Householders and caretakers need to clear drives and paths without lifting shovelfuls of snow. They want a wheeled snow pusher shovel: one person walks behind it, pushes the snow ahead or off to either side, and presses down on the handle to lift the load over a kerb. Users of different heights share one tool. In summer it lies under a bench or shelf.

It works on paving that owners don't want scratched, in wet, salty slush, and it often runs into packed snow with one end first. Worn parts must be replaceable at home. It is a middle-priced product: cost matters, but it must last many winters.

The maker is a garden-tool works in steel and plastics. Sales will pay for dedicated tooling, but the works can't make tyres, and final assembly is by hand with ordinary tools.

| Target or limit | Value |
|---|---|
| Yearly volume | 20,000 |
| Cleared width, whichever way the snow is sent | at least 600 mm |
| Passes through a garden gate | 850 mm wide |
| Change of snow direction | no tools, in winter gloves |
| Push at the grips | 250 N, also with one end of the tool against packed snow |
| Snow carried | 150 N |
| Hand force to lift that snow | at most 200 N |
| Hand height when walking, for adults of 1.55 to 1.85 m | any height from 900 to 1,050 mm |
| Stored size | at most 450 mm high and 1.5 m long |
| Mass | aim 11.5 kg, limit 13 kg |
| Ground contact | no steel on the paving |
| Temperature | −30 to +40 °C |

# The design

**What the push does to the tool**

Three cases size the structure.

- *Handle:* 250 N square across the grips, with the handle at its longest.
- *Blade end:* 250 N on one end of the blade, which tries to turn it.
- *Ground:* if the push is too flat, the wheels lift and the blade's edge carries everything. That is up to 128 N of tool plus about 185 N of downward push, taken as 320 N, with the snow lying on the ground ahead.

**Width, and sending snow sideways**

A blade fixed at an angle throws to one side only, so the blade turns about an upright axis. It locks straight and at 12.5° and 25° each way. At 680 mm wide it passes the gate, and at 25° it still clears 680 × cos 25° = 616 mm. A 740 mm blade would pass too, but weigh 0.3 kg more.

The blade is 1.5 mm steel, curved to a 215 mm radius between two flats, and meets the ground at 32°. Its top stands 343 mm high, inside the storage limit; 60 mm more of the upper flat would add 0.5 kg. Four shallow ribs stiffen the curve outboard of the back plate.

**Main choices**

| Choice | Rejected | Why it loses | Chosen |
|---|---|---|---|
| Swivel bearing | one bolt with a 37 mm washer | 80 N·m of tipping puts at least 2.2 kN on the washer's rim; 0.4 mm of play becomes 2.7 mm at the blade's edge | ring held under a 114 mm disc: about 0.8 kN, 1 mm |
| Handle | one telescopic tube | 2 mm of play in a 25 mm square lets the grip ends rock about 16 mm | two tubes 128 mm apart: 3.2 mm |
| Length lock | pins in holes | fixed steps | hand-tightened clamps |
| Tilt lock | friction at the pivot | 132 N·m a side needs some 44 kN on an M8 bolt | pins 100 mm from the pivot |

**A swivel that neither binds nor rattles**

The ground's 320 N acts 250 mm ahead of the swivel axis: 80 N·m. The ring turns round a small disc, between the top plate and a larger disc, with a 0.5 mm film washer on each face. Ring and small disc are blanked from one coil, so its gauge cancels. The play is the 1.5 mm shim less two washers, 0.5 mm, and about 0.4 mm once coated.

A drop pin 75 mm behind the axis locks the angle. At 25° the blade's trailing end lies 340 × cos 25° + 250 × sin 25° = 414 mm to the side, so 250 N there puts 250 × 414 / 75 = 1,380 N on the pin, or 27 MPa in shear. The ring's bore is 1.1 mm larger than the disc, so the pin finds its hole wherever the screws have clamped the disc. The price is about 0.6° of play each way, 4 mm at the blade's ends. The pin's pull ring takes a gloved finger.

**Reaching every user's hands**

At the steepest tilt, 63°, covering 150 mm of hand height by length alone needs 168 mm of travel. The telescope gives 136 mm with 100 mm of overlap left, and the next tilt hole, 52°, covers shorter users. There the hands reach from 169 + 924 × sin 52° = 897 mm to 169 + 1,060 × sin 52° = 1,004 mm, and the steepest tilt takes over from 992 mm. A hole at 48° would leave a gap from 957 to 992 mm. Three lower holes serve for reaching under things and for storage.

A spring pin near the lower end of each upper tube runs in slots in the lower tube. It stops the telescope at 100 mm of overlap, even with the knobs loose. Without it the handle could be pulled right out, which could make a user fall. A pull of 250 N on one pin and one wall gives 250 / (4 × 1.5) = 42 MPa.

- *Lower tube, 30 × 1.5 mm:* 250 N × 960 mm over two tubes is 120 N·m at the index pin. Divided by 1,450 mm³, that is 83 MPa. Beside the stop's slots it is about 140 MPa, by estimate. A 2 mm wall would halve the telescope's play, but add over 0.4 kg.
- *Upper tube, 25 × 1.5 mm:* 250 N × 495 mm over two is 62 N·m at the lower tube's mouth, or 64 MPa.
- *Index pins:* 132 N·m / 100 mm = 1,320 N each, in double shear at 13 MPa. On a sector's two 1.5 mm cheeks they bear with 55 MPa.
- *Clamps:* 2 N·m on an M8 knob gives about 1.25 kN. About 190 N of that springs the lower tube outward until the inner walls meet. With friction of 0.15 on two faces, both clamps together hold up to 0.15 × (1,250 + 1,060) × 2 = 690 N along the tubes.

**Wheels close behind the blade**

The nearer the axle is to the blade, the easier the lift. The turning blade needs room there: at 25° it passes about 40 mm from the tyres. The grips then stand 399 mm behind the axle, or 364 mm with the handle pushed in.

**Pieces and how they are made**

At 20,000 a year, dies and moulds pay.

| Pieces | Material | Process | What it asks of the shape |
|---|---|---|---|
| Blade | S355 steel, red powder coat | rolled, pressed, pierced | one thickness, one radius, sloped ribs |
| Back plate | S355, powder coat | blanked, rolled | one radius |
| Ring, gussets, top plate | S355, powder coat | blanked | rounded corners, sound webs |
| Discs, shim | S355, zinc | blanked | small disc from the ring's coil |
| Sectors | S355, powder coat | progressive die, folded | holes clear of the bends |
| Tubes, rails, braces, crossbar | S355, powder coat | sawn; most are drilled, lower tubes slotted, upper tubes milled, crossbar knurled | stock sections |
| Axle | S355, zinc | sawn, drilled | stock tube |
| Thrust washers | PET film | steel-rule die | flat rings |
| Scraper segments | HDPE | injection moulded | even wall, rounded edges |
| Grips | TPE | injection moulded | bore under the bar's size |
| Knobs | PA6 | moulded round a bolt | draft, cored lobes |

Bought: 254 mm pneumatic wheels, screws, nuts, weld nuts, pins, clips, washers and axle plugs, all in catalogue sizes.

**Order of assembly**

1. Weld and coat four frames: blade bracket, base, lower handle, upper handle.
2. Pin the axle into the rails.
3. Bolt three scraper segments to the blade, and the blade to its bracket.
4. Stack small disc, shim, washer, ring, washer and large disc on the base; fit four screws.
5. Bolt the lower handle into the sectors, tightening until it stays up by itself. Pin and clip it, and drop in the swivel pin.
6. Slide in the upper handle, with its grips on. Drive a spring pin through each lower tube's slots into the upper tube, and screw in the knobs.
7. Fit the wheels, washers, split pins and plugs.

**Check against the brief**

| Target | Verdict |
|---|---|
| 20,000 a year | processes suit it; not costed |
| Cleared width 600 mm | met: 616 mm at 25°, 680 mm straight |
| 850 mm gate | met: 680 mm, blade straight |
| Direction without tools, gloved | one pin with a ring; gloves to be tested |
| 250 N push | handle tubes and pins well below 355 MPa; the blade's corner is estimated at no more than 230 MPa; whole tool to be tested |
| 150 N of snow, lifted with 200 N | about 165 N at the shortest handle, by estimate; snow heaped ahead of the edge takes more, which is still to be calculated; to be tested |
| Hands at 900 to 1,050 mm | met: 897 to 1,004 mm at 52° and 992 to 1,113 mm at 63° |
| Stored 450 mm high, 1.5 m long | met: 343 mm and about 1,315 mm, handle pushed in |
| Mass 13 kg | not shown: about 12.6 kg coated, by estimate, with wheels of 0.65 kg each, is too near the limit; the wheels' mass must be confirmed and the tool weighed. The aim of 11.5 kg is missed by about 1.1 kg and stays open: pieces must get lighter, or the buyer be asked to allow it |
| No steel on the paving | met when new: bolt ends clear the ground by about 13 mm, so segments must be changed before that much has worn off |
| −30 to +40 °C | scraper slots allow for it; plastics to be tested |
| Many winters in salty slush | not shown: weld fatigue to be worked out, and corrosion tested, inside the tubes too |
| Worn parts replaced at home | met for scraper segments, on M5 bolts and nuts, and wheels, on split pins |

The mass leaves little to spare. The blade alone weighs 403 × 680 × 1.5 mm × 7.85 g/cm³ = 3.2 kg, and the lower tubes 1.5 kg. With a blade 740 mm wide and 400 mm high, and 2 mm steel in the lower tubes and sectors, the tool would weigh 14.0 kg, 1 kg over the limit. As drawn it comes to about 12.5 kg, and 1.2 m² of powder coat, 0.08 mm thick, adds some 0.15 kg. Wheels above about 0.8 kg each would break the limit. The coated tool must be weighed, and the clamps, the loose telescope and the blade's hold on 150 N of snow tested.

Other trade-offs:

- Inside a straight line from its edge to its top, the blade's hollow holds only about 15 litres; with the snow's front standing upright above the edge, it is about 32 litres. Even then 150 N takes snow of some 470 kg/m³; lighter snow must heap ahead of the edge, and may fall off in the lift. For such snow the 150 N stays open: the buyer must say which density counts, or the blade must hold more.
- Changing the tilt means removing two clips and two pins.
- Laid flat with the handle drawn out, the tool tips back until its grips rest on the ground. With the handle pushed in it should stay down, by a small margin; if it tips even so, the blade's top rises to about 400 mm, still inside the storage limit.
- If the clamps slip, the grips rock by some 10 mm with the handle at its longest.
- With all tolerances one way, the swivel's play reaches 0.6 mm.
- There is no trip spring: a hard kerb is felt in the hands.
- With the wheels lifted, snow riding on the blade adds up to 150 N to the 320 N on its edge. Blade and swivel have yet to be sized for both together, before release.

design.py (build123d, millimetres) builds the pieces and their assembly, and ends with product, the parts list, where each made piece names the folder of its shop programs. Its other words: bodies: what moves as one, the first standing still; joins: how the copies of a body hold; joints: a tree, each at 0 in the pose drawn; after: joints that move first; holds_by: the pair that keeps a setting, or hand, or load; stops: copies that meet at the end of a range; rolls: how it runs on the floor; order: each copy with the way it comes from, and how far; show: about six seconds of the product at work; comes_out: pulls right out; along: threaded on before the wire is fixed; bends: pressed aside as the other moves; carries: the load of its use; yearly: how many are made in a year; spec: the ratings, loads, sizes and flows of such a product.

FILE: design.py
"""Wheeled snow pusher: swivelling steel blade, tilting and telescopic twin-tube handle."""
from math import acos, asin, atan2, cos, degrees, hypot, radians, sin, sqrt, tan

from build123d import *


# Blade; angles on its curve count upward from the level of the curve's axis
BLADE_W, BLADE_R, BLADE_CORNER = 680, 215, 2
BLADE_T = 1.5
ATTACK, LAND = 32, 75  # slope and length of the flat along the lower edge
CURVE_TOP, BROW = 18, 28  # where the curve ends, and the flat above it
LIP, LIP_BEND, LIP_R = 13, 22, 4
RIB_XS = (-290, -195, 195, 290)
RIB_W, RIB_DEPTH, RIB_SLOPE, RIB_R = 19, 2, 30, 1.5
RIB_FROM, RIB_TO = -48, 11
SCREW_X, SCREW_ANGLES = 75, (-46, -20)
M6_HOLE, NECK_HOLE, NECK_R = 6.6, 6, 0.6  # round for M6, square for the neck of DIN 603 M5

# Scraper
SCRAPER_L, SCRAPER_PITCH, SCRAPER_T, SCRAPER_R, SCRAPER_OUT = 226, 227, 5, 1.5, 20
BOLT_XS, BOLT_UP = (-92, -30, 30, 92), 23  # in a segment; above the blade's edge
SCRAPER_W, SCRAPER_SLOT = 60, 7.5  # the slots let it shrink in the cold

# Swivel
PLATE_T, SHEET_T, CORNER_R, TIP_R = 3, 2, 3, 2
BACK_W, BACK_FROM, BACK_TO = 196, -53, -16
RING_R, RING_REACH = 90, 88  # reach: from the back plate to the swivel's axis
RING_BORE = 90.5  # the ring floats, so that its pin drops in wherever the screws have clamped the small disc
GUSSET_FROM, GUSSET_TO, GUSSET_TOE, GUSSET_HEEL = -52, -19, 8, 7  # the heel hangs below the ring as a stop
GUSSET_TAIL, GUSSET_RISE = 50, 12  # runs on past the ring's bore, and stands so high above the ring
SMALL_D, LARGE_D, DISC_PITCH, CENTRE_HOLE = 89.4, 114, 52, 40
THRUST_T = 0.5  # a washer on each face of the ring keeps it off the plates
SHIM_T = 1.5  # ring and small disc come from one coil, so whatever their gauge the play is this less both washers
INDEX_R, PIN_HOLE = 75, 8.5  # punched, for 8 mm pins and M8 bolts, with room for the powder coat
SWIVEL_STEP, SETTINGS = 12.5, 5

# Base
TOP_NOSE, TOP_TAIL, DRAIN = 64, 95, 10  # of the top plate, from the swivel's axis; the hole in its middle
RAIL_WALL, RAIL_NOSE, RAIL_TAIL = 1.5, 32, 100  # the rails end ahead of the swivel's front screws, and behind the pivot
AXLE_BACK, OVERHANG = 55, 20  # from the pivot to the axle, and to the lower tube's end
SWING_ROOM = 27  # from the pivot to the rail and to the sector's web
SECTOR_R, SECTOR_LAP, SECTOR_FOOT, WEB_TOP, BEND_R, AXLE_NOTCH = 112, 10, 90, 45, 2, 26
SECTOR_T, SECTOR_GAP = 1.5, 30.8  # the pivot bolt nips the cheeks onto the tube, so that the handle stays up when it is unpinned
TILT_R, RIM_PAST = 100, 15  # the sector's rim runs on so far below the level of the pivot
TILT_DROPS = 0, 11, 30, 45, 60  # the upper two holes are for walking, the lower ones for reaching under things and storing it flat
AXLE_D, AXLE_WALL, AXLE_L, AXLE_HOLE, END_CHAMFER = 20, 1.5, 510, 20.5, 0.5
AXLE_PIN_HOLE, GUIDE_HOLE = 5, 8.5  # in the rails; in the base brace, which keeps the swivel pin upright

# Handle; lengths count from the pivot
SLOPE, TUBE_X = 63, 64
LOWER, LOWER_TOP, KNOB_AT = 30, 565, 518
UPPER, BRACE_AT, BAR_AT, SADDLE = 25, 654, 1000, 7  # saddle: the tubes end so far below the crossbar's axis
BAR_D, HANDLE_W = 25, 410
LOWER_WALL, UPPER_WALL = 1.5, 1.5  # the upper tube slides with 2 of play, and its wall bears the knob's bolt
BAR_WALL, BRACE_WALL, LOWER_BRACE_AT, TUBE_HOLE = 1.2, 1, 150, 8.2  # the hole is for pivot bolt and index pin
OVERLAP, LEAST_OVERLAP = 160, 100
STOP_UP, STOP_SLOT = 12, 7  # from the upper tube's end to its stop pin; the slots' width leaves room for the tubes' play
KNURL_L = 40  # at each end of the crossbar, under the grip
NUT_HOLE, VENT = 10.5, 3  # for the pilot of DIN 929 M8; in the braces

# Grip; lengths count from its mouth
GRIP_L, GRIP_D, GRIP_R, COLLAR_D, COLLAR_L = 115, 30, 3, 31, 9
PIP_D, PIP_TIP, PIP_L = 5, 3, 2.5
RIDGE_D, ROOT_D, RIDGE_W, RIDGE_PITCH, RIDGES, RINGS, BAND_EDGE = 30.5, 28.5, 1.6, 3, 26, 5, 4
BELLY_D, BELLY_DROP, CROWN = 24, 10.5, 20
FINGERS, FINGER_PITCH, FINGER_LOW, FINGER_HIGH, FINGER_R = 4, 24, 14.5, 22, 5
GRIP_BORE, GRIP_END = 23.5, 3  # as moulded; the crossbar stretches it

# Knob
KNOB_D, KNOB_T, LOBES, LOBE_D, KNOB_CORE, LOBE_R = 38, 8.5, 6, 10, 23, 2
BOSS_D, BOSS_L, DRAFT, KNOB_R = 19, 7, 1, 0.5
KNOB_WALL, BOSS_WALL, POCKET_R = 2, 1.6, 0.9  # lobes and boss are cored from the bolt's side

# Bought parts
THREAD_PITCH = {5: 0.8, 6: 1, 8: 1.25}
M5_BOLT = dict(d=5, length=16, head=13.5, rim=0.6, dome=2.4, neck=4)  # DIN 603
M8_BOLT = dict(d=8, length=35, head=20, rim=2, dome=2.8, neck=5)  # DIN 603
BLADE_SCREW = dict(d=6, length=12, head=16, rim=1, dome=3, key=4)
SWIVEL_SCREW = dict(BLADE_SCREW, length=20)
WELD_NUT = dict(d=8, flats=14, height=5.6, pilot=10.4, pilot_l=0.9)  # DIN 929
PIVOT_BOLT, PIVOT_SHANK = dict(d=8, length=55, flange=18, rim=1.2, flats=13, height=8.1), 33  # DIN 6921; the tube turns on its plain shank
LOCK_NUTS = (5, 8, 4.7, 6.2), (6, 10, 5.2, 7), (8, 13, 6.8, 9.2)  # ISO 7040: thread, flats, body, height
M5_WASHER, M20_WASHER = dict(bore=5.3, d=15, t=1.2), dict(bore=21, d=37, t=3)  # DIN 9021, ISO 7089
PIN_D, PIN_L, PIN_HEAD, PIN_HEAD_T, PIN_CHAMFER, PIN_EYE, EYE_D = 8, 45, 14, 3, 1, 41.5, 2  # ISO 2341 B
PULL_HEAD_T, PULL_D, PULL_WIRE = 8, 32, 2.5  # the swivel pin's head, and its ring for a gloved finger
CLIP_WIRE, CLIP_TIP, CLIP_LOOP, CLIP_R, CLIP_WRAP, CLIP_FLARE, CLIP_PRELOAD = 1.8, 13, 22, 4, 30, 5, 0.2
SPLIT_HOLE, SPLIT_D, SPLIT_SHANK, SPLIT_EYE_R, SPLIT_EYE_W, SPLIT_LEG, SPLIT_SPREAD = 4, 3.7, 23, 2.8, 3.4, 11, 35  # ISO 1234
SPRING_PIN_WALL, SPRING_PIN_SLOT = 0.8, 0.5  # ISO 8752 4x30
PLUG_HEAD_T, PLUG_L, PLUG_CORE, PLUG_BORE = 3, 11, 14, 11
FINS, FIN_D, FIN_T, FIN_PITCH = 3, 17.1, 0.8, 3  # of the plug, as the axle's bore bends them
WHEEL_D, TYRE_W, SHOULDER_R, LUGS, TREAD_W, TREAD_DEPTH = 254, 76, 26, 24, 6, 5  # tyre 3.00-4
RIM_D, RIM_W, RIM_WALL, RIM_FLANGE, HUB_RIBS, VALVE_D, VALVE_LEAN = 104, 54, 3, 8, 8, 7, 15
HUB_D, HUB_L, HUB_BORE, WHEEL_SPAN, WHEEL_PLAY = 34, 75, 20.4, 470, 0.4

# Places that follow from the sizes
LAND_ANGLE = ATTACK - 90
BACK_R = BLADE_R + BLADE_T + SHEET_T
CURVE_Z = ((BLADE_R + BLADE_T + SCRAPER_T - SCRAPER_R) * cos(radians(ATTACK))
           + (LAND + SCRAPER_OUT - SCRAPER_R) * sin(radians(ATTACK)) + SCRAPER_R)
AXLE_Z = WHEEL_D / 2
RAIL_Z = AXLE_Z + LOWER / 2
DECK_Z = RAIL_Z + PLATE_T
RING_Z, LARGE_Z = DECK_Z + THRUST_T, DECK_Z + PLATE_T + SHIM_T
SWIVEL_Y = sqrt(BACK_R**2 - (CURVE_Z - RING_Z - PLATE_T) ** 2) + RING_REACH
PIVOT_Y, PIVOT_Z = SWIVEL_Y + TOP_TAIL + SECTOR_T + SWING_ROOM, RAIL_Z + SWING_ROOM
AXLE_Y = PIVOT_Y + AXLE_BACK
FRAME_X = TUBE_X + LOWER / 2
CHEEK_X = SECTOR_GAP / 2 + SECTOR_T
KNOB_X = TUBE_X + UPPER / 2 + M8_BOLT["length"]
WHEEL_X = (WHEEL_SPAN - TYRE_W) / 2
WASHER_XS = [WHEEL_X + s * (HUB_L / 2 + WHEEL_PLAY + M20_WASHER["t"] / 2) for s in (-1, 1)]
SPLIT_XS = [x + s * (M20_WASHER["t"] + SPLIT_HOLE) / 2 for s, x in zip((-1, 1), WASHER_XS)]
AXLE_HOLE_XS = [s * x for s in (-1, 1) for x in (TUBE_X, *SPLIT_XS)]
UPPER_L = BAR_AT - LOWER_TOP + OVERLAP
SHORTEST, LONGEST = LOWER_TOP + UPPER / 2 - BRACE_AT, OVERLAP - LEAST_OVERLAP
STOP_AT = LOWER_TOP - OVERLAP + STOP_UP
BAR_L = HANDLE_W - 2 * GRIP_END
SCRAPER_XS = (-SCRAPER_PITCH, 0, SCRAPER_PITCH)
ON_FLOOR = (Align.CENTER, Align.CENTER, Align.MIN)
HANGING = (Align.CENTER, Align.CENTER, Align.MAX)


def polar(r, angle):
    return r * cos(radians(angle)), r * sin(radians(angle))


def on_curve(x, angle):
    """A place on the blade's face: y runs up the curve, z stands out of it."""
    return Rot(X=angle) * Pos(x, BLADE_R) * Rot(X=90)


BOLT_LINE = on_curve(0, LAND_ANGLE) * Pos(Y=BOLT_UP - LAND)
BOLT_PLACES = [BOLT_LINE * Pos(X=middle + x) for middle in SCRAPER_XS for x in BOLT_XS]
SCREW_PLACES = [on_curve(s * SCREW_X, angle) for angle in SCREW_ANGLES for s in (-1, 1)]
DISC_PLACES = GridLocations(DISC_PITCH, DISC_PITCH, 2, 2).locations
SECTOR_HOLES = [(0, 0), *[polar(TILT_R, SLOPE - drop) for drop in TILT_DROPS]]


def rib(depth):
    """The hollow of one rib, out to that depth in the sheet: half its section, turned along both sides and round both ends."""
    run = RIB_DEPTH / tan(radians(RIB_SLOPE))
    floor, low, high = RIB_W / 2 - run + depth * tan(radians(RIB_SLOPE / 2)), -RIB_DEPTH - depth, RIB_DEPTH - depth
    with BuildLine(Plane.XZ) as half:
        FilletPolyline((0, low), (floor, low), (floor + 2 * run, high), radius=RIB_R + depth)
        Line((floor + 2 * run, high), (0, high))
    start, end = on_curve(0, RIB_FROM), on_curve(0, RIB_TO)
    sides = [Shell.revolve(place * half.wire(), RIB_TO - RIB_FROM, Axis.X) for place in (start, start * Rot(Z=180))]
    ends = [Shell.revolve(place * half.wire(), 180, place.z_axis) for place in (end, start * Rot(Z=180))]
    return Solid(Shell([face for shell in sides + ends for face in shell.faces()]))


def scoop(depth, past=0):
    """The room in front of the blade, out to that depth in the sheet and so far past its edges."""
    r = BLADE_R + depth
    with BuildPart() as part:
        with BuildSketch(Plane.YZ):
            with BuildLine():
                curve = CenterArc((0, 0), r, LAND_ANGLE, CURVE_TOP - LAND_ANGLE)
                land = PolarLine(curve @ 0, LAND + past, 180 + ATTACK)
                brow = PolarLine(curve @ 1, BROW, 90 + CURVE_TOP)
                fold = JernArc(brow @ 1, brow % 1, LIP_R + depth, LIP_BEND)
                lip = PolarLine(fold @ 1, LIP + past, 90 + CURVE_TOP + LIP_BEND)
                foot = PolarLine(land @ 1, BLADE_T + depth, 90 + ATTACK)
                top = PolarLine(lip @ 1, BLADE_T + depth, 180 + CURVE_TOP + LIP_BEND)
                Line(foot @ 1, top @ 1)
            make_face()
        extrude(amount=BLADE_W / 2 + past, both=True)
        with Locations([(x, 0) for x in RIB_XS]):
            add(rib(depth))
        rims = [edge for face in part.faces() for wire in face.inner_wires() for edge in wire.edges()]
        fillet(rims, RIB_R + BLADE_T - depth)
    return part.part


def make_blade():
    with BuildPart() as part:
        add(scoop(BLADE_T))
        add(scoop(0), mode=Mode.SUBTRACT)
        ends = part.faces().filter_by(Plane.YZ)
        fillet([edge for end in ends for edge in end.edges().sort_by(SortBy.LENGTH)[:2]], BLADE_CORNER)
        with Locations(SCREW_PLACES):
            Cylinder(M6_HOLE / 2, 4 * BLADE_T, mode=Mode.SUBTRACT)
        with BuildSketch(*BOLT_PLACES):
            RectangleRounded(NECK_HOLE, NECK_HOLE, NECK_R)
        extrude(amount=2 * BLADE_T, both=True, mode=Mode.SUBTRACT)
    return part.part


def make_scraper():
    with BuildPart() as part:
        with Locations((0, -BOLT_UP - SCRAPER_OUT)):
            Box(SCRAPER_L, SCRAPER_W, SCRAPER_T, align=(Align.CENTER, Align.MIN, Align.MAX))
        fillet(part.edges(), SCRAPER_R)
        with BuildSketch(), Locations([(x, 0) for x in BOLT_XS]):
            RectangleRounded(SCRAPER_SLOT, NECK_HOLE, NECK_R)
        extrude(amount=-SCRAPER_T, mode=Mode.SUBTRACT)
    return part.part


def make_back_plate():
    with BuildPart() as part:
        with BuildSketch(Plane.XY.rotated((BACK_FROM, 0, 0))), Locations((0, BACK_R - SHEET_T / 2)):
            Rectangle(BACK_W, SHEET_T)
        revolve(axis=Axis.X, revolution_arc=BACK_TO - BACK_FROM)
        fillet(part.edges().sort_by(SortBy.LENGTH)[:4], CORNER_R)
        with Locations(SCREW_PLACES):
            Hole(M6_HOLE / 2)
    return part.part


def make_swivel_ring():
    start = 2 * degrees(atan2(GUSSET_TAIL, RING_R))
    with BuildPart() as part:
        with BuildSketch():
            with BuildLine():
                rim = CenterArc((0, 0), RING_R, start, 180 - 2 * start)
                FilletPolyline(rim @ 1, (-RING_R, GUSSET_TAIL), (-RING_R, -RING_REACH), (RING_R, -RING_REACH), (RING_R, GUSSET_TAIL),
                               rim @ 0, radius=CORNER_R)
            make_face()
        extrude(amount=PLATE_T)
        Hole(RING_BORE / 2)
        with PolarLocations(INDEX_R, SETTINGS, 90 - SWIVEL_STEP * (SETTINGS - 1) / 2, SWIVEL_STEP * SETTINGS):
            Hole(PIN_HOLE / 2)
    return part.part


def make_gusset():
    """Lies flat, with its origin on the axis of the blade's curve."""
    ring, tail = RING_Z - CURVE_Z, SWIVEL_Y + GUSSET_TAIL
    with BuildPart() as part:
        with BuildSketch() as outline:
            Polygon(polar(BACK_R, GUSSET_FROM), polar(BACK_R + GUSSET_TOE, GUSSET_FROM),
                    (SWIVEL_Y, ring - GUSSET_HEEL), (SWIVEL_Y, ring + PLATE_T / 2),
                    (tail, ring + PLATE_T / 2), (tail, ring + PLATE_T + GUSSET_RISE), polar(BACK_R, GUSSET_TO), align=None)
            Circle(BACK_R, mode=Mode.SUBTRACT)
            fillet(outline.vertices(), TIP_R)
        extrude(amount=PLATE_T)
    return part.part


def disc(d, thickness):
    with BuildPart() as part:
        Cylinder(d / 2, thickness, align=ON_FLOOR)
        Hole(CENTRE_HOLE / 2)
        with Locations(DISC_PLACES):
            Hole(M6_HOLE / 2)
    return part.part


def make_small_disc():
    return disc(SMALL_D, PLATE_T)


def make_shim():
    return disc(SMALL_D, SHIM_T)


def make_thrust_washer():
    return make_washer(RING_BORE, LARGE_D, THRUST_T)


def make_large_disc():
    return disc(LARGE_D, PLATE_T)


def make_top_plate():
    with BuildPart() as part:
        with BuildSketch() as outline:
            with BuildLine():
                nose = ThreePointArc((-FRAME_X, -RAIL_NOSE), (0, -TOP_NOSE), (FRAME_X, -RAIL_NOSE))
                Polyline(nose @ 1, (FRAME_X, TOP_TAIL), (-FRAME_X, TOP_TAIL), nose @ 0)
            make_face()
            fillet(outline.vertices(), CORNER_R)
        extrude(amount=PLATE_T)
        Hole(DRAIN / 2)
        with Locations(DISC_PLACES):
            Hole(M6_HOLE / 2)
        with Locations((0, INDEX_R)):
            Hole(PIN_HOLE / 2)
    return part.part


def square_tube(size, wall, start, end):
    with BuildPart() as part:
        with BuildSketch(Plane.XY.offset(start)):
            RectangleRounded(size, size, 2 * wall)
            RectangleRounded(size - 2 * wall, size - 2 * wall, wall, mode=Mode.SUBTRACT)
        extrude(amount=end - start)
    return part.part


def round_tube(d, wall, length):
    with BuildPart() as part:
        Cylinder(d / 2, length)
        chamfer(part.edges().filter_by(GeomType.CIRCLE), END_CHAMFER)
        Hole(d / 2 - wall)
    return part.part


def across(z, x=0):
    """A place on a tube that runs along z, facing +x."""
    return Pos(x, 0, z) * Rot(Y=90)


def make_rail():
    with BuildPart() as part:
        add(square_tube(LOWER, RAIL_WALL, AXLE_BACK - RAIL_TAIL, AXLE_Y - SWIVEL_Y + RAIL_NOSE))
        with Locations(across(0)):
            Hole(AXLE_HOLE / 2)
        with Locations(Rot(X=90)):
            Hole(AXLE_PIN_HOLE / 2)
    return part.part


def sector_side():
    """The sector seen along the pivot: its web stands on the rail, and its cheeks lap down the rail's sides."""
    front, relief, foot = -SWING_ROOM - SECTOR_T, -SWING_ROOM + BEND_R + 2 * SECTOR_T, -SWING_ROOM - SECTOR_LAP
    with BuildSketch() as outline:
        with BuildLine():
            rim = CenterArc((0, 0), SECTOR_R, -RIM_PAST, SLOPE + 1.5 * RIM_PAST)
            Polyline(rim @ 1, (relief, WEB_TOP), (front, WEB_TOP), (front, -SWING_ROOM), (relief, -SWING_ROOM), (relief, foot),
                     (SECTOR_FOOT, foot), rim @ 0)
        make_face()
        with Locations((AXLE_BACK, AXLE_Z - PIVOT_Z)):
            Circle(AXLE_NOTCH / 2, mode=Mode.SUBTRACT)
        fillet([v for v in outline.vertices() if v.X > -SWING_ROOM], CORNER_R)
    return outline.sketch


def make_sector():
    with BuildPart() as part:
        with BuildSketch():
            with Locations((0, -SWING_ROOM - SECTOR_T)):
                RectangleRounded(2 * CHEEK_X, 2 * SECTOR_R, BEND_R + SECTOR_T, align=(Align.CENTER, Align.MIN))
            with Locations((0, -SWING_ROOM)):
                RectangleRounded(SECTOR_GAP, 2 * SECTOR_R, BEND_R, align=(Align.CENTER, Align.MIN), mode=Mode.SUBTRACT)
        extrude(amount=2 * SECTOR_R, both=True)
        with BuildSketch(Plane.YZ):
            add(sector_side())
            with Locations(SECTOR_HOLES):
                Circle(PIN_HOLE / 2, mode=Mode.SUBTRACT)
        extrude(amount=SECTOR_GAP, both=True, mode=Mode.INTERSECT)
    return part.part


def make_axle():
    with BuildPart() as part:
        add(round_tube(AXLE_D, AXLE_WALL, AXLE_L))
        with Locations([across(x) for x in AXLE_HOLE_XS]):
            Hole(SPLIT_HOLE / 2)
    return part.part


def make_lower_tube():
    with BuildPart() as part:
        add(square_tube(LOWER, LOWER_WALL, -OVERHANG, LOWER_TOP))
        # The stop pin meets the slots' upper ends; at the other limit the upper brace stops the handle first
        low, high = STOP_AT + SHORTEST - STOP_SLOT / 2, STOP_AT + LONGEST + SPLIT_HOLE / 2
        with BuildSketch(across((low + high) / 2)):
            SlotOverall(high - low, STOP_SLOT)
        extrude(amount=LOWER, both=True, mode=Mode.SUBTRACT)
        with Locations(across(0), across(TILT_R)):
            Hole(TUBE_HOLE / 2)
        with Locations(across(KNOB_AT, LOWER / 2)):
            Hole(NUT_HOLE / 2, 2 * LOWER_WALL)
    return part.part


def brace(between, hole=VENT, depth=2 * BRACE_WALL):
    """Spans two tubes of that size; a vent is at the back."""
    half = TUBE_X - between / 2
    with BuildPart() as part:
        add(square_tube(UPPER, BRACE_WALL, -half, half))
        with Locations(across(0, UPPER / 2)):
            Hole(hole / 2, depth)
    return part.part


def make_base_brace():
    return brace(LOWER, GUIDE_HOLE, UPPER)


def make_lower_brace():
    return brace(LOWER)


def make_upper_brace():
    return brace(UPPER)


def make_upper_tube():
    with BuildPart() as part:
        add(square_tube(UPPER, UPPER_WALL, -UPPER_L, -SADDLE))
        with Locations(across(STOP_UP - UPPER_L)):
            Hole(SPLIT_HOLE / 2)
        with Locations(across(0)):
            Hole(BAR_D / 2)
    return part.part


def make_crossbar():
    return round_tube(BAR_D, BAR_WALL, BAR_L)

def grip_body():
    """The grip's outside, along x from its mouth, with the finger scallops toward -z."""
    neck, band = (COLLAR_L + count * RIDGE_PITCH - RIDGE_W for count in (RINGS + 1, RIDGES + 1))
    wave = [(neck + k * FINGER_PITCH / 2, -(FINGER_HIGH if k % 2 else FINGER_LOW)) for k in range(2 * FINGERS - 1)]
    heel = (GRIP_L, -FINGER_HIGH - FINGER_R)
    lean = degrees(asin((GRIP_D - BELLY_D) / 2 / BELLY_DROP))
    with BuildPart() as part:
        with BuildSketch(Plane.YZ.offset(neck)):
            with BuildLine():
                back = CenterArc((0, 0), GRIP_D / 2, -lean, 180 + 2 * lean)
                belly = CenterArc((0, -BELLY_DROP), BELLY_D / 2, 180 + lean, 180 - 2 * lean)
                Line(back @ 1, belly @ 0)
                Line(belly @ 1, back @ 0)
            make_face()
        extrude(amount=GRIP_L - neck)
        fillet(part.edges().group_by(Axis.X)[-1], GRIP_R)
        with BuildSketch(Plane.XZ):
            with BuildLine():
                FilletPolyline(*wave, heel, radius=FINGER_R)
                Polyline(heel, (GRIP_L, -GRIP_D), (neck, -GRIP_D), wave[0])
            make_face()
        revolve(axis=Axis((0, 0, CROWN), (1, 0, 0)), mode=Mode.SUBTRACT)
        with BuildSketch(Plane.YZ.offset(neck)):
            with Locations((0, BAND_EDGE)):
                Rectangle(GRIP_D, GRIP_D, align=(Align.CENTER, Align.MIN))
            Circle(ROOT_D / 2, mode=Mode.SUBTRACT)
        extrude(amount=band - neck, mode=Mode.SUBTRACT)
        with Locations(across(0)):
            Cylinder(ROOT_D / 2, neck, align=ON_FLOOR)
            Cylinder(COLLAR_D / 2, COLLAR_L, align=ON_FLOOR)
        with Locations(across(0, GRIP_L)):
            Cone(PIP_D / 2, PIP_TIP / 2, PIP_L, align=ON_FLOOR)
        # The first ridges run all round, the others over the top only
        for k in range(1, RIDGES + 1):
            with BuildSketch(Plane.YZ.offset(COLLAR_L + k * RIDGE_PITCH)):
                Circle(RIDGE_D / 2)
                if k > RINGS:
                    split(bisect_by=Plane.ZX.offset(BAND_EDGE))
        extrude(amount=-RIDGE_W)
    return part.part


def make_grip():
    with BuildPart() as part:
        add(grip_body())
        with Locations(Rot(Y=-90)):
            Hole(GRIP_BORE / 2, GRIP_L - GRIP_END)
    return part.part

def make_knob():
    """Its origin lies under the head of the bolt that it is moulded round."""
    top = M8_BOLT["rim"]
    under, lobes = Plane.XY.offset(top - KNOB_T), PolarLocations((KNOB_D - LOBE_D) / 2, LOBES).locations
    with BuildPart() as part:
        with BuildSketch(under) as star:
            Circle(KNOB_CORE / 2)
            with Locations(lobes):
                Circle(LOBE_D / 2)
            fillet([v for v in star.vertices() if hypot(v.X, v.Y) < (KNOB_D - LOBE_D) / 2], LOBE_R)
        extrude(amount=KNOB_T, taper=DRAFT)
        chamfer(part.edges().group_by(Axis.Z)[-1], KNOB_R)
        with BuildSketch(-under):
            Circle(BOSS_D / 2)
        extrude(amount=BOSS_L, taper=DRAFT)
        fillet(part.edges(Select.LAST).group_by(Axis.Z)[-1], KNOB_R)
        with BuildSketch(under), Locations(lobes):
            Circle(LOBE_D / 2 - KNOB_WALL)
        extrude(amount=KNOB_T - KNOB_WALL, taper=DRAFT, mode=Mode.SUBTRACT)
        with BuildSketch(under.offset(-BOSS_L)) as pockets:
            Circle(BOSS_D / 2 - BOSS_WALL)
            Circle(M8_BOLT["d"] / 2 + BOSS_WALL, mode=Mode.SUBTRACT)
            with PolarLocations(0, 2, 45, 180):
                Rectangle(BOSS_D, KNOB_WALL, mode=Mode.SUBTRACT)
            fillet(pockets.vertices(Select.LAST), POCKET_R)
        extrude(amount=BOSS_L + KNOB_T - top - KNOB_WALL, taper=DRAFT, mode=Mode.SUBTRACT)
        add(make_square_neck_bolt(**M8_BOLT), mode=Mode.SUBTRACT)
    return part.part


def domed_screw(d, length, head, rim, dome):
    with BuildPart() as part:
        with BuildSketch(Plane.XZ):
            with BuildLine():
                Polyline((0, rim + dome), (0, -length), (d / 2, -length), (d / 2, 0), (head / 2, 0), (head / 2, rim))
                TangentArc((0, rim + dome), (head / 2, rim), tangent=(1, 0))
            make_face()
        revolve(axis=Axis.Z)
        chamfer(part.edges().sort_by(Axis.Z)[0], d / 10)
    return part.part


def make_square_neck_bolt(d, length, head, rim, dome, neck):
    with BuildPart() as part:
        add(domed_screw(d, length, head, rim, dome))
        Box(d, d, neck, align=HANGING)
    return part.part


def hexagon(flats, start, end):
    with BuildPart() as part:
        with BuildSketch(Plane.XY.offset(start)):
            RegularPolygon(flats / 2, 6, major_radius=False)
        extrude(amount=end - start)
    return part.part


def make_button_screw(d, length, head, rim, dome, key):
    with BuildPart() as part:
        add(domed_screw(d, length, head, rim, dome))
        add(hexagon(key, rim, rim + dome), mode=Mode.SUBTRACT)
        with Locations((0, 0, rim + dome)):
            Cone(key / 2, d / 2, (d - key) / 2, align=HANGING, mode=Mode.SUBTRACT)
    return part.part


def make_flange_bolt(d, length, flange, rim, flats, height):
    with BuildPart() as part:
        Cylinder(d / 2, length, align=HANGING)
        Cylinder(flange / 2, rim, align=ON_FLOOR)
        add(hexagon(flats, rim, height))
    return part.part


def make_lock_nut(d, flats, body, height):
    with BuildPart() as part:
        add(hexagon(flats, 0, body))
        with Locations((0, 0, body)):
            Cone(0.47 * flats, 0.4 * flats, height - body, align=ON_FLOOR)
        Hole(d / 2)
    return part.part


def make_weld_nut(d, flats, height, pilot, pilot_l):
    with BuildPart() as part:
        add(hexagon(flats, 0, height))
        Cylinder(pilot / 2, pilot_l, align=HANGING)
        Hole(d / 2)
    return part.part


def make_washer(bore, d, t):
    with BuildPart() as part:
        Cylinder(d / 2, t, align=ON_FLOOR)
        Hole(bore / 2)
    return part.part


def headed_pin(head_t):
    with BuildPart() as part:
        Cylinder(PIN_D / 2, PIN_L, align=HANGING)
        Cylinder(PIN_HEAD / 2, head_t, align=ON_FLOOR)
        chamfer([part.edges().sort_by(Axis.Z)[k] for k in (0, -1)], PIN_CHAMFER)
    return part.part


def make_index_pin():
    with BuildPart() as part:
        add(headed_pin(PIN_HEAD_T))
        with Locations(across(-PIN_EYE)):
            Hole(EYE_D / 2)
    return part.part


def make_swivel_pin():
    """Its weight and its length keep it in. The ring swings in the head, and is drawn as one with it"""
    r = (PULL_D - PULL_WIRE) / 2
    with BuildPart() as part:
        add(headed_pin(PULL_HEAD_T))
        with Locations(Pos(Z=PULL_HEAD_T / 2 + r) * Rot(X=90)):
            Torus(r, PULL_WIRE / 2)
    return part.part


def make_spring_clip():
    """The straight leg lies along x in the pin's eye; the other leg hugs the pin and has to spring over it."""
    with BuildPart() as part:
        with BuildLine() as path:
            leg = Line((-CLIP_TIP, 0), (CLIP_LOOP, 0))
            loop = JernArc(leg @ 1, leg % 1, CLIP_R, 180 + CLIP_WRAP)
            hug = CenterArc((0, -CLIP_PRELOAD), (PIN_D + CLIP_WIRE) / 2, 90 - CLIP_WRAP, 2 * CLIP_WRAP)
            Spline(loop @ 1, hug @ 0, tangents=(loop % 1, hug % 0))
            knee = JernArc(hug @ 1, hug % 1, CLIP_R, -2 * CLIP_WRAP)
            PolarLine(knee @ 1, CLIP_FLARE, 180 - CLIP_WRAP)
        with BuildSketch(Plane.YZ.offset(-CLIP_TIP)):
            Circle(CLIP_WIRE / 2)
        sweep(path=path.wire())
    return part.part


def make_split_pin():
    """Lies along z through the axle, with its legs spread; the half-round wire is drawn as rods and a ring"""
    with BuildPart() as part:
        Cylinder(SPLIT_D / 2, SPLIT_SHANK)
        with Locations(across(SPLIT_SHANK / 2 + SPLIT_EYE_R)):
            Cylinder(SPLIT_EYE_R + SPLIT_D / 4, SPLIT_EYE_W)
            Hole(SPLIT_EYE_R - SPLIT_D / 4)
        with Locations([Pos(Z=-AXLE_D / 2) * Rot(X=s * SPLIT_SPREAD) for s in (-1, 1)]):
            Cylinder(SPLIT_D / 3, SPLIT_LEG, align=HANGING)
    return part.part


def make_axle_pin():
    """A spring pin, drawn as its hole closes it; it ends flush with the rail, or with the lower tube as the telescope's stop."""
    with BuildPart() as part:
        Cylinder(SPLIT_HOLE / 2, LOWER)
        Hole(SPLIT_HOLE / 2 - SPRING_PIN_WALL)
        Box(SPLIT_HOLE, SPRING_PIN_SLOT, LOWER, align=(Align.MIN, Align.CENTER, Align.CENTER), mode=Mode.SUBTRACT)
    return part.part


def make_axle_plug():
    with BuildPart() as part:
        Cylinder(AXLE_D / 2, PLUG_HEAD_T, align=ON_FLOOR)
        chamfer(part.edges().sort_by(Axis.Z)[-1], PLUG_HEAD_T / 2)
        Cylinder(PLUG_CORE / 2, PLUG_L, align=HANGING)
        with Locations([(0, 0, -k * FIN_PITCH) for k in range(1, FINS + 1)]):
            Cylinder(FIN_D / 2, FIN_T)
        Cylinder(PLUG_BORE / 2, PLUG_L, align=HANGING, mode=Mode.SUBTRACT)
    return part.part


def make_wheel_hub():
    """The inner tube's valve is drawn as a stub on the hub"""
    with BuildPart() as part:
        Cylinder(RIM_D / 2, RIM_W)
        with Locations([(0, 0, s * (RIM_W + RIM_WALL) / 2) for s in (-1, 1)]):
            Cylinder(RIM_D / 2 + RIM_FLANGE, RIM_WALL)
        Hole(RIM_D / 2 - RIM_WALL)
        Cylinder(RIM_D / 2 - RIM_WALL, 2 * RIM_WALL)
        Cylinder(HUB_D / 2, HUB_L)
        with PolarLocations(0, HUB_RIBS // 2, 0, 180):
            Box(RIM_D - RIM_WALL, RIM_WALL, RIM_W)
        with Locations(Rot(Z=180 / HUB_RIBS) * Pos(X=RIM_D / 2 - RIM_WALL - VALVE_D) * Rot(Y=-VALVE_LEAN)):
            Cylinder(VALVE_D / 2, RIM_W / 2 + RIM_FLANGE, align=ON_FLOOR)
        Hole(HUB_BORE / 2)
    return part.part


def make_tyre():
    """Casing, inner tube and air are drawn as one solid"""
    r, seat = WHEEL_D / 2, RIM_D / 2
    side = [(seat, RIM_W / 2), (seat + RIM_FLANGE, RIM_W / 2), (seat + SHOULDER_R, TYRE_W / 2), (r, TYRE_W / 2)]
    with BuildPart() as part:
        with BuildSketch(Plane.XZ) as profile:
            Polygon(*[(x, -y) for x, y in side], *side[::-1], align=None)
            fillet(profile.vertices().sort_by(Axis.X)[-4:], SHOULDER_R)
        revolve(axis=Axis.Z)
        for s in (-1, 1):
            with Locations((0, 0, s * (TYRE_W / 4 + TREAD_W / 2))), PolarLocations(r, LUGS, s * 90 / LUGS):
                Box(2 * TREAD_DEPTH, TREAD_W, TYRE_W / 2, mode=Mode.SUBTRACT)
    return part.part


# Places in the product; the first of each pair is the left one
BLADE = Pos(Z=CURVE_Z)
SWIVEL = Pos(Y=SWIVEL_Y)
PIVOT = Pos(0, PIVOT_Y, PIVOT_Z)
AXLE = Pos(0, AXLE_Y, AXLE_Z)
HANDLE = PIVOT * Rot(X=SLOPE - 90)
SIDES = (Rot(Z=180), Rot(Z=0))
CROSSWISE = Plane.YZ.location
CLIP_PLACES = [HANDLE * side * across(TILT_R, TUBE_X + CHEEK_X - PIN_EYE) for side in SIDES]
PIN_PLACES = [*[place * Pos(Z=PIN_EYE) for place in CLIP_PLACES], SWIVEL * Pos(0, INDEX_R, RING_Z + PLATE_T)]
KNOB_PLACES = [HANDLE * side * across(KNOB_AT, KNOB_X) for side in SIDES]
WHEEL_PLACES = [AXLE * side * across(0, WHEEL_X) for side in SIDES]

if __name__ == "__main__":
    scraper, gusset, rail, sector = make_scraper(), make_gusset(), make_rail(), make_sector()
    lower_tube, upper_tube, grip, knob = make_lower_tube(), make_upper_tube(), make_grip(), make_knob()
    scraper_bolt, knob_bolt = make_square_neck_bolt(**M5_BOLT), make_square_neck_bolt(**M8_BOLT)
    blade_screw, swivel_screw = make_button_screw(**BLADE_SCREW), make_button_screw(**SWIVEL_SCREW)
    pivot_bolt, weld_nut = make_flange_bolt(**PIVOT_BOLT), make_weld_nut(**WELD_NUT)
    thrust_washer, axle_pin = make_thrust_washer(), make_axle_pin()
    m5_nut, m6_nut, m8_nut = (make_lock_nut(*sizes) for sizes in LOCK_NUTS)
    scraper_washer, axle_washer, plug = make_washer(**M5_WASHER), make_washer(**M20_WASHER), make_axle_plug()
    pin, clip, split_pin, hub, tyre = make_index_pin(), make_spring_clip(), make_split_pin(), make_wheel_hub(), make_tyre()
    behind_scraper = Rot(X=180) * Pos(Z=BLADE_T + SCRAPER_T)
    assembly = Compound(children=[
        BLADE * make_blade(),  # Blade-1
        *[BLADE * BOLT_LINE * Pos(x, 0, -BLADE_T) * scraper for x in SCRAPER_XS],  # Scraper
        *[BLADE * place * scraper_bolt for place in BOLT_PLACES],  # Scraper bolt
        *[BLADE * place * behind_scraper * scraper_washer for place in BOLT_PLACES],  # Scraper washer
        *[BLADE * place * behind_scraper * Pos(Z=M5_WASHER["t"]) * m5_nut for place in BOLT_PLACES],  # Scraper nut
        BLADE * make_back_plate(),  # Back plate-1
        SWIVEL * Pos(Z=RING_Z) * make_swivel_ring(),  # Swivel ring-1
        *[BLADE * Pos(X=x) * CROSSWISE * gusset for x in (-RING_R - PLATE_T, RING_R)],  # Gusset
        *[BLADE * place * blade_screw for place in SCREW_PLACES],  # Blade screw
        *[BLADE * place * Rot(X=180) * Pos(Z=BLADE_T + SHEET_T) * m6_nut for place in SCREW_PLACES],  # Lock nut
        SWIVEL * Pos(Z=DECK_Z) * make_small_disc(),  # Small disc-1
        SWIVEL * Pos(Z=DECK_Z + PLATE_T) * make_shim(),  # Shim-1
        *[SWIVEL * Pos(Z=z) * thrust_washer for z in (DECK_Z, RING_Z + PLATE_T)],  # Thrust washer
        SWIVEL * Pos(Z=LARGE_Z) * make_large_disc(),  # Large disc-1
        *[SWIVEL * place * Pos(Z=RAIL_Z) * Rot(X=180) * swivel_screw for place in DISC_PLACES],  # Swivel screw
        *[SWIVEL * place * Pos(Z=LARGE_Z + PLATE_T) * m6_nut for place in DISC_PLACES],  # Lock nut
        SWIVEL * Pos(Z=RAIL_Z) * make_top_plate(),  # Top plate-1
        *[AXLE * Pos(X=s * TUBE_X) * Rot(X=90) * rail for s in (-1, 1)],  # Rail
        SWIVEL * Pos(0, INDEX_R, RAIL_Z - UPPER / 2) * Rot(Y=90) * make_base_brace(),  # Base brace-1
        *[PIVOT * Pos(X=s * TUBE_X) * sector for s in (-1, 1)],  # Sector
        AXLE * Rot(Y=90) * make_axle(),  # Axle-1
        *[AXLE * side * Pos(X=TUBE_X) * axle_pin for side in SIDES],  # Axle pin
        *[place * hub for place in WHEEL_PLACES],  # Wheel hub
        *[place * tyre for place in WHEEL_PLACES],  # Tyre
        *[AXLE * side * across(0, x - M20_WASHER["t"] / 2) * axle_washer for side in SIDES for x in WASHER_XS],  # Axle washer
        *[AXLE * side * Pos(X=x) * split_pin for side in SIDES for x in SPLIT_XS],  # Split pin
        *[AXLE * side * across(0, AXLE_L / 2) * plug for side in SIDES],  # Axle plug
        *[HANDLE * side * Pos(X=TUBE_X) * lower_tube for side in SIDES],  # Lower tube
        HANDLE * Pos(Z=LOWER_BRACE_AT) * CROSSWISE * make_lower_brace(),  # Lower brace-1
        *[HANDLE * side * across(KNOB_AT, FRAME_X) * weld_nut for side in SIDES],  # Weld nut
        *[PIVOT * side * across(0, TUBE_X + CHEEK_X) * pivot_bolt for side in SIDES],  # Pivot bolt
        *[PIVOT * side * across(0, TUBE_X - CHEEK_X) * Rot(X=180) * m8_nut for side in SIDES],  # Pivot nut
        *[place * pin for place in PIN_PLACES[:2]],  # Index pin
        *[place * clip for place in CLIP_PLACES],  # Spring clip
        PIN_PLACES[2] * make_swivel_pin(),  # Swivel pin-1
        *[HANDLE * side * Pos(TUBE_X, 0, BAR_AT) * upper_tube for side in SIDES],  # Upper tube
        *[HANDLE * side * across(STOP_AT, TUBE_X) * axle_pin for side in SIDES],  # Stop pin
        HANDLE * Pos(Z=BRACE_AT) * CROSSWISE * make_upper_brace(),  # Upper brace-1
        HANDLE * across(BAR_AT) * make_crossbar(),  # Crossbar-1
        *[HANDLE * Pos(Z=BAR_AT) * Rot(X=90 - SLOPE) * side * Pos(X=HANDLE_W / 2 - GRIP_L) * grip for side in SIDES],  # Grip
        *[place * knob for place in KNOB_PLACES],  # Knob
        *[place * knob_bolt for place in KNOB_PLACES],  # Knob bolt
    ])


def copies(name, *numbers):
    return [f"{name}-{n}" for n in numbers]


def put(names, way, travel):
    return {"put": names, "from": list(way), "travel": travel}


def meets(back, up, side):
    """The tilt at which the lower tube's front (1) or rear (-1) face meets an edge so far from the pivot."""
    return degrees(atan2(up, back) - side * asin(LOWER / 2 / hypot(back, up))) - SLOPE


RIGHT, REAR, UP = Vector(1, 0, 0), Vector(0, 1, 0), Vector(0, 0, 1)
ALONG, LAND_OUT = HANDLE.z_axis.direction, BOLT_LINE.z_axis.direction
PAIR = ((1, -RIGHT), (2, RIGHT))
DOZEN = range(1, len(BOLT_PLACES) + 1)
PINS = [*copies("Index pin", 1, 2), "Swivel pin-1"]
TILT = [meets(RAIL_TAIL, -SWING_ROOM, -1), meets(-SWING_ROOM, WEB_TOP, 1)]
SWING = degrees(acos(FRAME_X / RING_R))
CLIP_OFF, PIN_OUT, KNOB_LOOSE, KNOB_OFF = 20, PIN_L + 5, 360, 7 * 360
PUSH, SNOW, GROUND = 250, 150, 320  # newtons; ground: what the scraper bears when that push just lifts the wheels
STEEL = "structural steel S355"
BLACK, ZINC = "black paint", "zinc steel"
WHEEL = "pneumatic wheel 3.00-4, 254 mm, plain bore 20"


def made(folder, material=STEEL, finish=BLACK):
    return {"folder": folder, "material": material, "finish": finish}


def hardware(name, **more):
    return {"bought": name, "material": "steel", "finish": ZINC, **more}


def thread(d, start, end, male):
    return [{"male": male, "d": d, "pitch": THREAD_PITCH[d], "from": [0, 0, start], "to": [0, 0, end]}]


def screw(name, d, length, neck=0, **_):
    return hardware(f"{name} M{d}x{length}", threads=thread(d, -neck, -length, male=True))


product = {
    "name": "Wheeled snow pusher shovel",
    "yearly": 20000,
    "pieces": {
        "Blade": made("blade", finish="#d8140f paint"),
        "Scraper": made("scraper", "HDPE", "black plastic"),
        "Back plate": made("back_plate"),
        "Swivel ring": made("swivel_ring"),
        "Gusset": made("gusset"),
        "Small disc": made("small_disc", finish=ZINC),
        "Shim": made("shim", finish=ZINC),
        "Thrust washer": made("thrust_washer", "PET", "black plastic"),
        "Large disc": made("large_disc", finish=ZINC),
        "Top plate": made("top_plate"),
        "Rail": made("rail"),
        "Sector": made("sector"),
        "Base brace": made("base_brace"),
        "Axle": made("axle", finish=ZINC),
        "Lower tube": made("lower_tube"),
        "Lower brace": made("lower_brace"),
        "Upper tube": made("upper_tube"),
        "Upper brace": made("upper_brace"),
        "Crossbar": made("crossbar"),
        "Grip": made("grip", "TPE", "black rubber"),
        "Knob": made("knob", "PA6", "black plastic"),
        "Knob bolt": screw("fully threaded square-neck bolt DIN 603", **M8_BOLT),
        "Weld nut": hardware("weld nut DIN 929 M8", finish=BLACK,
                             threads=thread(WELD_NUT["d"], -WELD_NUT["pilot_l"], WELD_NUT["height"], male=False)),
        "Scraper bolt": screw("square-neck bolt DIN 603", **M5_BOLT),
        "Scraper washer": hardware("large washer DIN 9021 M5"),
        "Scraper nut": {"bought": "ISO7040 M5"},
        "Blade screw": screw("large button head socket screw", **BLADE_SCREW),
        "Swivel screw": screw("large button head socket screw", **SWIVEL_SCREW),
        "Lock nut": {"bought": "ISO7040 M6"},
        "Pivot bolt": screw("flange bolt DIN 6921", neck=PIVOT_SHANK, **PIVOT_BOLT),
        "Pivot nut": {"bought": "ISO7040 M8"},
        "Index pin": hardware("clevis pin ISO 2341 B 8x45"),
        "Swivel pin": hardware("drop pin 8x45 with pull ring"),
        "Spring clip": hardware("R-clip 1.8 for 8 mm pins", material="spring steel", flexible=True),
        "Axle pin": hardware("slotted spring pin ISO 8752 4x30, zinc flake", material="spring steel"),
        "Stop pin": hardware("slotted spring pin ISO 8752 4x30, zinc flake", material="spring steel"),
        "Axle washer": {"bought": "ISO7089 M20"},
        "Split pin": hardware("split pin ISO 1234 4x32", set=True),
        "Axle plug": {"bought": "ribbed tube plug for 20 x 1.5", "material": "LDPE", "finish": "black plastic"},
        "Wheel hub": {"bought": WHEEL, "material": "PP", "finish": "red plastic", "grams": 200},
        "Tyre": {"bought": WHEEL, "material": "rubber", "finish": "black rubber", "grams": 450},
    },

    "bodies": {
        "base": ["Top plate-1"],
        "blade": ["Blade-1", "Back plate-1", "Swivel ring-1", *copies("Gusset", 1, 2), *copies("Scraper", 1, 2, 3),
                  *copies("Scraper bolt", *DOZEN), *copies("Scraper washer", *DOZEN), *copies("Scraper nut", *DOZEN),
                  *copies("Blade screw", 1, 2, 3, 4), *copies("Lock nut", 1, 2, 3, 4)],
        "lower handle": [*copies("Lower tube", 1, 2), "Lower brace-1", *copies("Weld nut", 1, 2)],
        "upper handle": [*copies("Upper tube", 1, 2), "Upper brace-1", "Crossbar-1", *copies("Grip", 1, 2), *copies("Stop pin", 1, 2)],
        **{f"knob {n}": [f"Knob-{n}", f"Knob bolt-{n}"] for n in (1, 2)},
        **{f"wheel {n}": [f"Wheel hub-{n}", f"Tyre-{n}"] for n in (1, 2)},
        **{f"pin {n}": [name] for n, name in enumerate(PINS, 1)},
        **{f"clip {n}": [f"Spring clip-{n}"] for n in (1, 2)},
    },
    # Welds are MIG, made in jigs before coating; jig pins line up the holes; the weld nuts sit on their pilots
    "joins": [["Swivel ring-1", "Back plate-1", "weld"], *[join for n in (1, 2) for join in (
        [f"Gusset-{n}", "Back plate-1", "weld"], [f"Gusset-{n}", "Swivel ring-1", "weld"],
        [f"Rail-{n}", "Base brace-1", "weld"], [f"Rail-{n}", "Top plate-1", "weld"],
        [f"Sector-{n}", f"Rail-{n}", "weld"], [f"Sector-{n}", "Top plate-1", "weld"],
        [f"Lower tube-{n}", "Lower brace-1", "weld"], [f"Weld nut-{n}", f"Lower tube-{n}", "weld"],
        [f"Upper tube-{n}", "Upper brace-1", "weld"], [f"Upper tube-{n}", "Crossbar-1", "weld"],
        [f"Grip-{n}", "Crossbar-1", "press"], [f"Axle plug-{n}", "Axle-1", "press"],
        [f"Axle pin-{n}", "Axle-1", "press"], [f"Stop pin-{n}", f"Upper tube-{n}", "press"],
        [f"Knob-{n}", f"Knob bolt-{n}", "overmould"])]],

    "joints": [
        {"name": "swivel", "type": "hinge", "on": "base", "moves": "blade", "at": [0, SWIVEL_Y, RING_Z + PLATE_T / 2], "axis": UP,
         "range": [-SWING, SWING], "after": {"pin 3": PIN_OUT}, "holds_by": ["Swivel pin-1", "Swivel ring-1"]},
        # Both pins hold the tilt and both knobs the length; holders and stops name the left side only,
        # and the sectors' cheeks are drawn as they stand before the pivot nuts nip them
        {"name": "tilt", "type": "hinge", "on": "base", "moves": "lower handle", "at": PIVOT.position, "axis": RIGHT, "range": TILT,
         "after": {"clip 1": CLIP_OFF, "clip 2": CLIP_OFF, "pin 1": PIN_OUT, "pin 2": PIN_OUT}, "holds_by": ["Index pin-1", "Sector-1"]},
        {"name": "telescope", "type": "slide", "on": "lower handle", "moves": "upper handle", "at": PIVOT.position + ALONG * KNOB_AT,
         "axis": ALONG, "range": [SHORTEST, LONGEST], "after": {"knob 1": KNOB_LOOSE, "knob 2": KNOB_LOOSE},
         "holds_by": ["Knob bolt-1", "Upper tube-1"]},
        # Each bolt's tip bears on the upper tube. The lower tube, free above its brace, springs outward with the nut until the inner
        # walls grip each other, at about 190 N; that takes 0.8 of a turn past 0, where the tubes are drawn centred
        *[{"name": f"knob {n}", "type": "screw", "on": "lower handle", "moves": f"knob {n}", "at": KNOB_PLACES[n - 1].position,
           "axis": out, "pitch": THREAD_PITCH[M8_BOLT["d"]], "range": [0, KNOB_OFF], "comes_out": True} for n, out in PAIR],
        *[{"name": f"wheel {n}", "type": "hinge", "on": "base", "moves": f"wheel {n}", "at": place.position, "axis": RIGHT}
          for n, place in enumerate(WHEEL_PLACES, 1)],
        # Pins and clips can also turn, and a clipped pin can slide until its clip meets the metal
        *[{"name": f"pin {n}", "type": "slide", "on": "base" if n == 3 else "lower handle", "moves": f"pin {n}",
           "at": place.position, "axis": place.z_axis.direction, "range": [0, PIN_OUT], "comes_out": True,
           **({"holds_by": "hand"} if n == 3 else {"after": {f"clip {n}": CLIP_OFF}})}  # the upright pin drops back when it is let go
          for n, place in enumerate(PIN_PLACES, 1)],
        *[{"name": f"clip {n}", "type": "slide", "on": f"pin {n}", "moves": f"clip {n}", "at": place.position,
           "axis": place.x_axis.direction, "range": [0, CLIP_OFF], "comes_out": True, "holds_by": [f"Spring clip-{n}", f"Index pin-{n}"]}
          for n, place in enumerate(CLIP_PLACES, 1)],
    ],
    "stops": [
        {"joint": "swivel", "at": -SWING, "between": ["Gusset-1", "Top plate-1"]},
        {"joint": "swivel", "at": SWING, "between": ["Gusset-2", "Top plate-1"]},
        {"joint": "tilt", "at": TILT[0], "between": ["Lower tube-1", "Rail-1"]},
        {"joint": "tilt", "at": TILT[1], "between": ["Lower tube-1", "Sector-1"]},
        {"joint": "telescope", "at": SHORTEST, "between": ["Upper brace-1", "Lower tube-1"]},
        {"joint": "telescope", "at": LONGEST, "between": ["Stop pin-1", "Lower tube-1"]},
        *[{"joint": f"pin {n}", "at": 0, "between": [PINS[n - 1], seat]} for n, seat in enumerate(("Sector-1", "Sector-2", "Swivel ring-1"), 1)],
    ],
    "bends": [[f"Spring clip-{n}", f"Index pin-{n}"] for n in (1, 2)],
    "rolls": {"along": -REAR, "wheels": [["wheel 1", "Tyre-1"], ["wheel 2", "Tyre-2"]]},
    # Each of the four weldments is coated before anything is fitted to it, which the order leaves out
    "order": [
        {"put": ["Base brace-1"]},
        *[put([f"Rail-{n}"], out, 40) for n, out in PAIR],
        put(copies("Sector", 1, 2), UP, 40),
        put(["Top plate-1"], UP, 160),
        put(["Axle-1"], RIGHT, AXLE_L),
        put(copies("Axle pin", 1, 2), -UP, 40),
        *[put([name], UP, 60) for name in ("Small disc-1", "Shim-1", "Thrust washer-1")],
        {"group": "blade", "steps": [
            {"put": ["Back plate-1"]},
            put(["Swivel ring-1"], REAR, 40),
            *[put([f"Gusset-{n}"], out, 30) for n, out in PAIR],
            put(["Blade-1"], -REAR, 150),
            put(copies("Scraper", 1, 2, 3), -LAND_OUT, 30),
            put(copies("Scraper bolt", *DOZEN), LAND_OUT, 30),
            put(copies("Scraper washer", *DOZEN), -LAND_OUT, 20),
            put(copies("Scraper nut", *DOZEN), -LAND_OUT, 20),
            *[put([f"Blade screw-{n}"], place.z_axis.direction, 30) for n, place in enumerate(SCREW_PLACES, 1)],
            *[put([f"Lock nut-{n}"], -place.z_axis.direction, 18) for n, place in enumerate(SCREW_PLACES, 1)]]},
        put(["@blade"], UP, 150),
        *[put([name], UP, 60) for name in ("Thrust washer-2", "Large disc-1")],
        put(copies("Swivel screw", 1, 2, 3, 4), -UP, 60),
        put(copies("Lock nut", 5, 6, 7, 8), UP, 40),
        {"group": "lower handle", "steps": [
            {"put": ["Lower brace-1"]},
            *[put([f"{name}-{n}"], out, 40) for name in ("Lower tube", "Weld nut") for n, out in PAIR]]},
        put(["@lower handle"], ALONG, 160),
        *[put([f"Pivot bolt-{n}"], out, 60) for n, out in PAIR],
        *[put([f"Pivot nut-{n}"], -out, 25) for n, out in PAIR],
        *[put([name], place.z_axis.direction, PIN_OUT) for name, place in zip(PINS, PIN_PLACES)],
        *[put([f"Spring clip-{n}"], place.x_axis.direction, CLIP_OFF) for n, place in enumerate(CLIP_PLACES, 1)],
        {"group": "upper handle", "steps": [
            {"put": ["Crossbar-1"]},
            put(["Upper tube-1"], -ALONG, 30),
            put(["Upper brace-1"], RIGHT, 30),
            put(["Upper tube-2"], RIGHT, BAR_L / 2),
            *[put([f"Grip-{n}"], out, GRIP_L) for n, out in PAIR]]},
        put(["@upper handle"], ALONG, OVERLAP + 10),
        *[put([f"Stop pin-{n}"], out, 40) for n, out in PAIR],
        *[step for n, out in PAIR for step in (
            # The knob is moulded round its bolt, not pushed on
            {"group": f"knob {n}", "steps": [{"put": [f"Knob bolt-{n}"]}, put([f"Knob-{n}"], -out, 70)]},
            put([f"@knob {n}"], out, 40),
            put([f"Split pin-{2 * n - 1}"], UP, 40),
            put([f"Axle washer-{2 * n - 1}"], out, 110),
            put([f"Wheel hub-{n}", f"Tyre-{n}"], out, 110),
            put([f"Axle washer-{2 * n}"], out, 30),
            put([f"Split pin-{2 * n}"], UP, 40),
            put([f"Axle plug-{n}"], out, 20))],
    ],
    "show": [
        {"move": {"knob 1": KNOB_LOOSE, "knob 2": KNOB_LOOSE, "clip 1": CLIP_OFF, "clip 2": CLIP_OFF}, "seconds": 1},
        {"move": {"pin 1": PIN_OUT, "pin 2": PIN_OUT, "pin 3": PIN_OUT}, "seconds": 0.5},
        {"move": {"telescope": SHORTEST, "swivel": -2 * SWIVEL_STEP}, "seconds": 0.8},
        {"move": {"telescope": LONGEST, "swivel": 2 * SWIVEL_STEP, "tilt": -TILT_DROPS[1]}, "seconds": 1.2},
        {"move": {"pin 1": 0, "pin 2": 0, "pin 3": 0}, "seconds": 0.5},
        {"move": {"knob 1": 0, "knob 2": 0, "clip 1": 0, "clip 2": 0}, "seconds": 1},
        {"move": {"roll": 400}, "seconds": 1.5},
    ],
    "carries": [{"on": ["Blade-1"], "newtons": SNOW}],
    "spec": {"size": [680, 846, 1076], "grams": 12500, "use": "outdoor, wet", "celsius": [-30, 40],
             # The push comes level, or down to lift the blade, or along the tubes from both hands or one;
             # the blade meets packed snow in the middle or at one end, and the ground bears up its edge
             "loads": [*[{"on": "Crossbar-1", "newtons": PUSH, "way": way, "at": (HANDLE * Pos(x, 0, BAR_AT)).position}
                         for way, x in ((-REAR, 0), (-UP, 0), (-ALONG, 0), (-ALONG, (HANDLE_W - GRIP_L) / 2))],
                       *[{"on": "Blade-1", "newtons": newtons, "way": way, "at": (BLADE * place).position}
                         for newtons, way, place in ((PUSH, REAR, BOLT_LINE), (PUSH, REAR, BOLT_PLACES[-1]), (GROUND, UP, BOLT_LINE))]]},
}
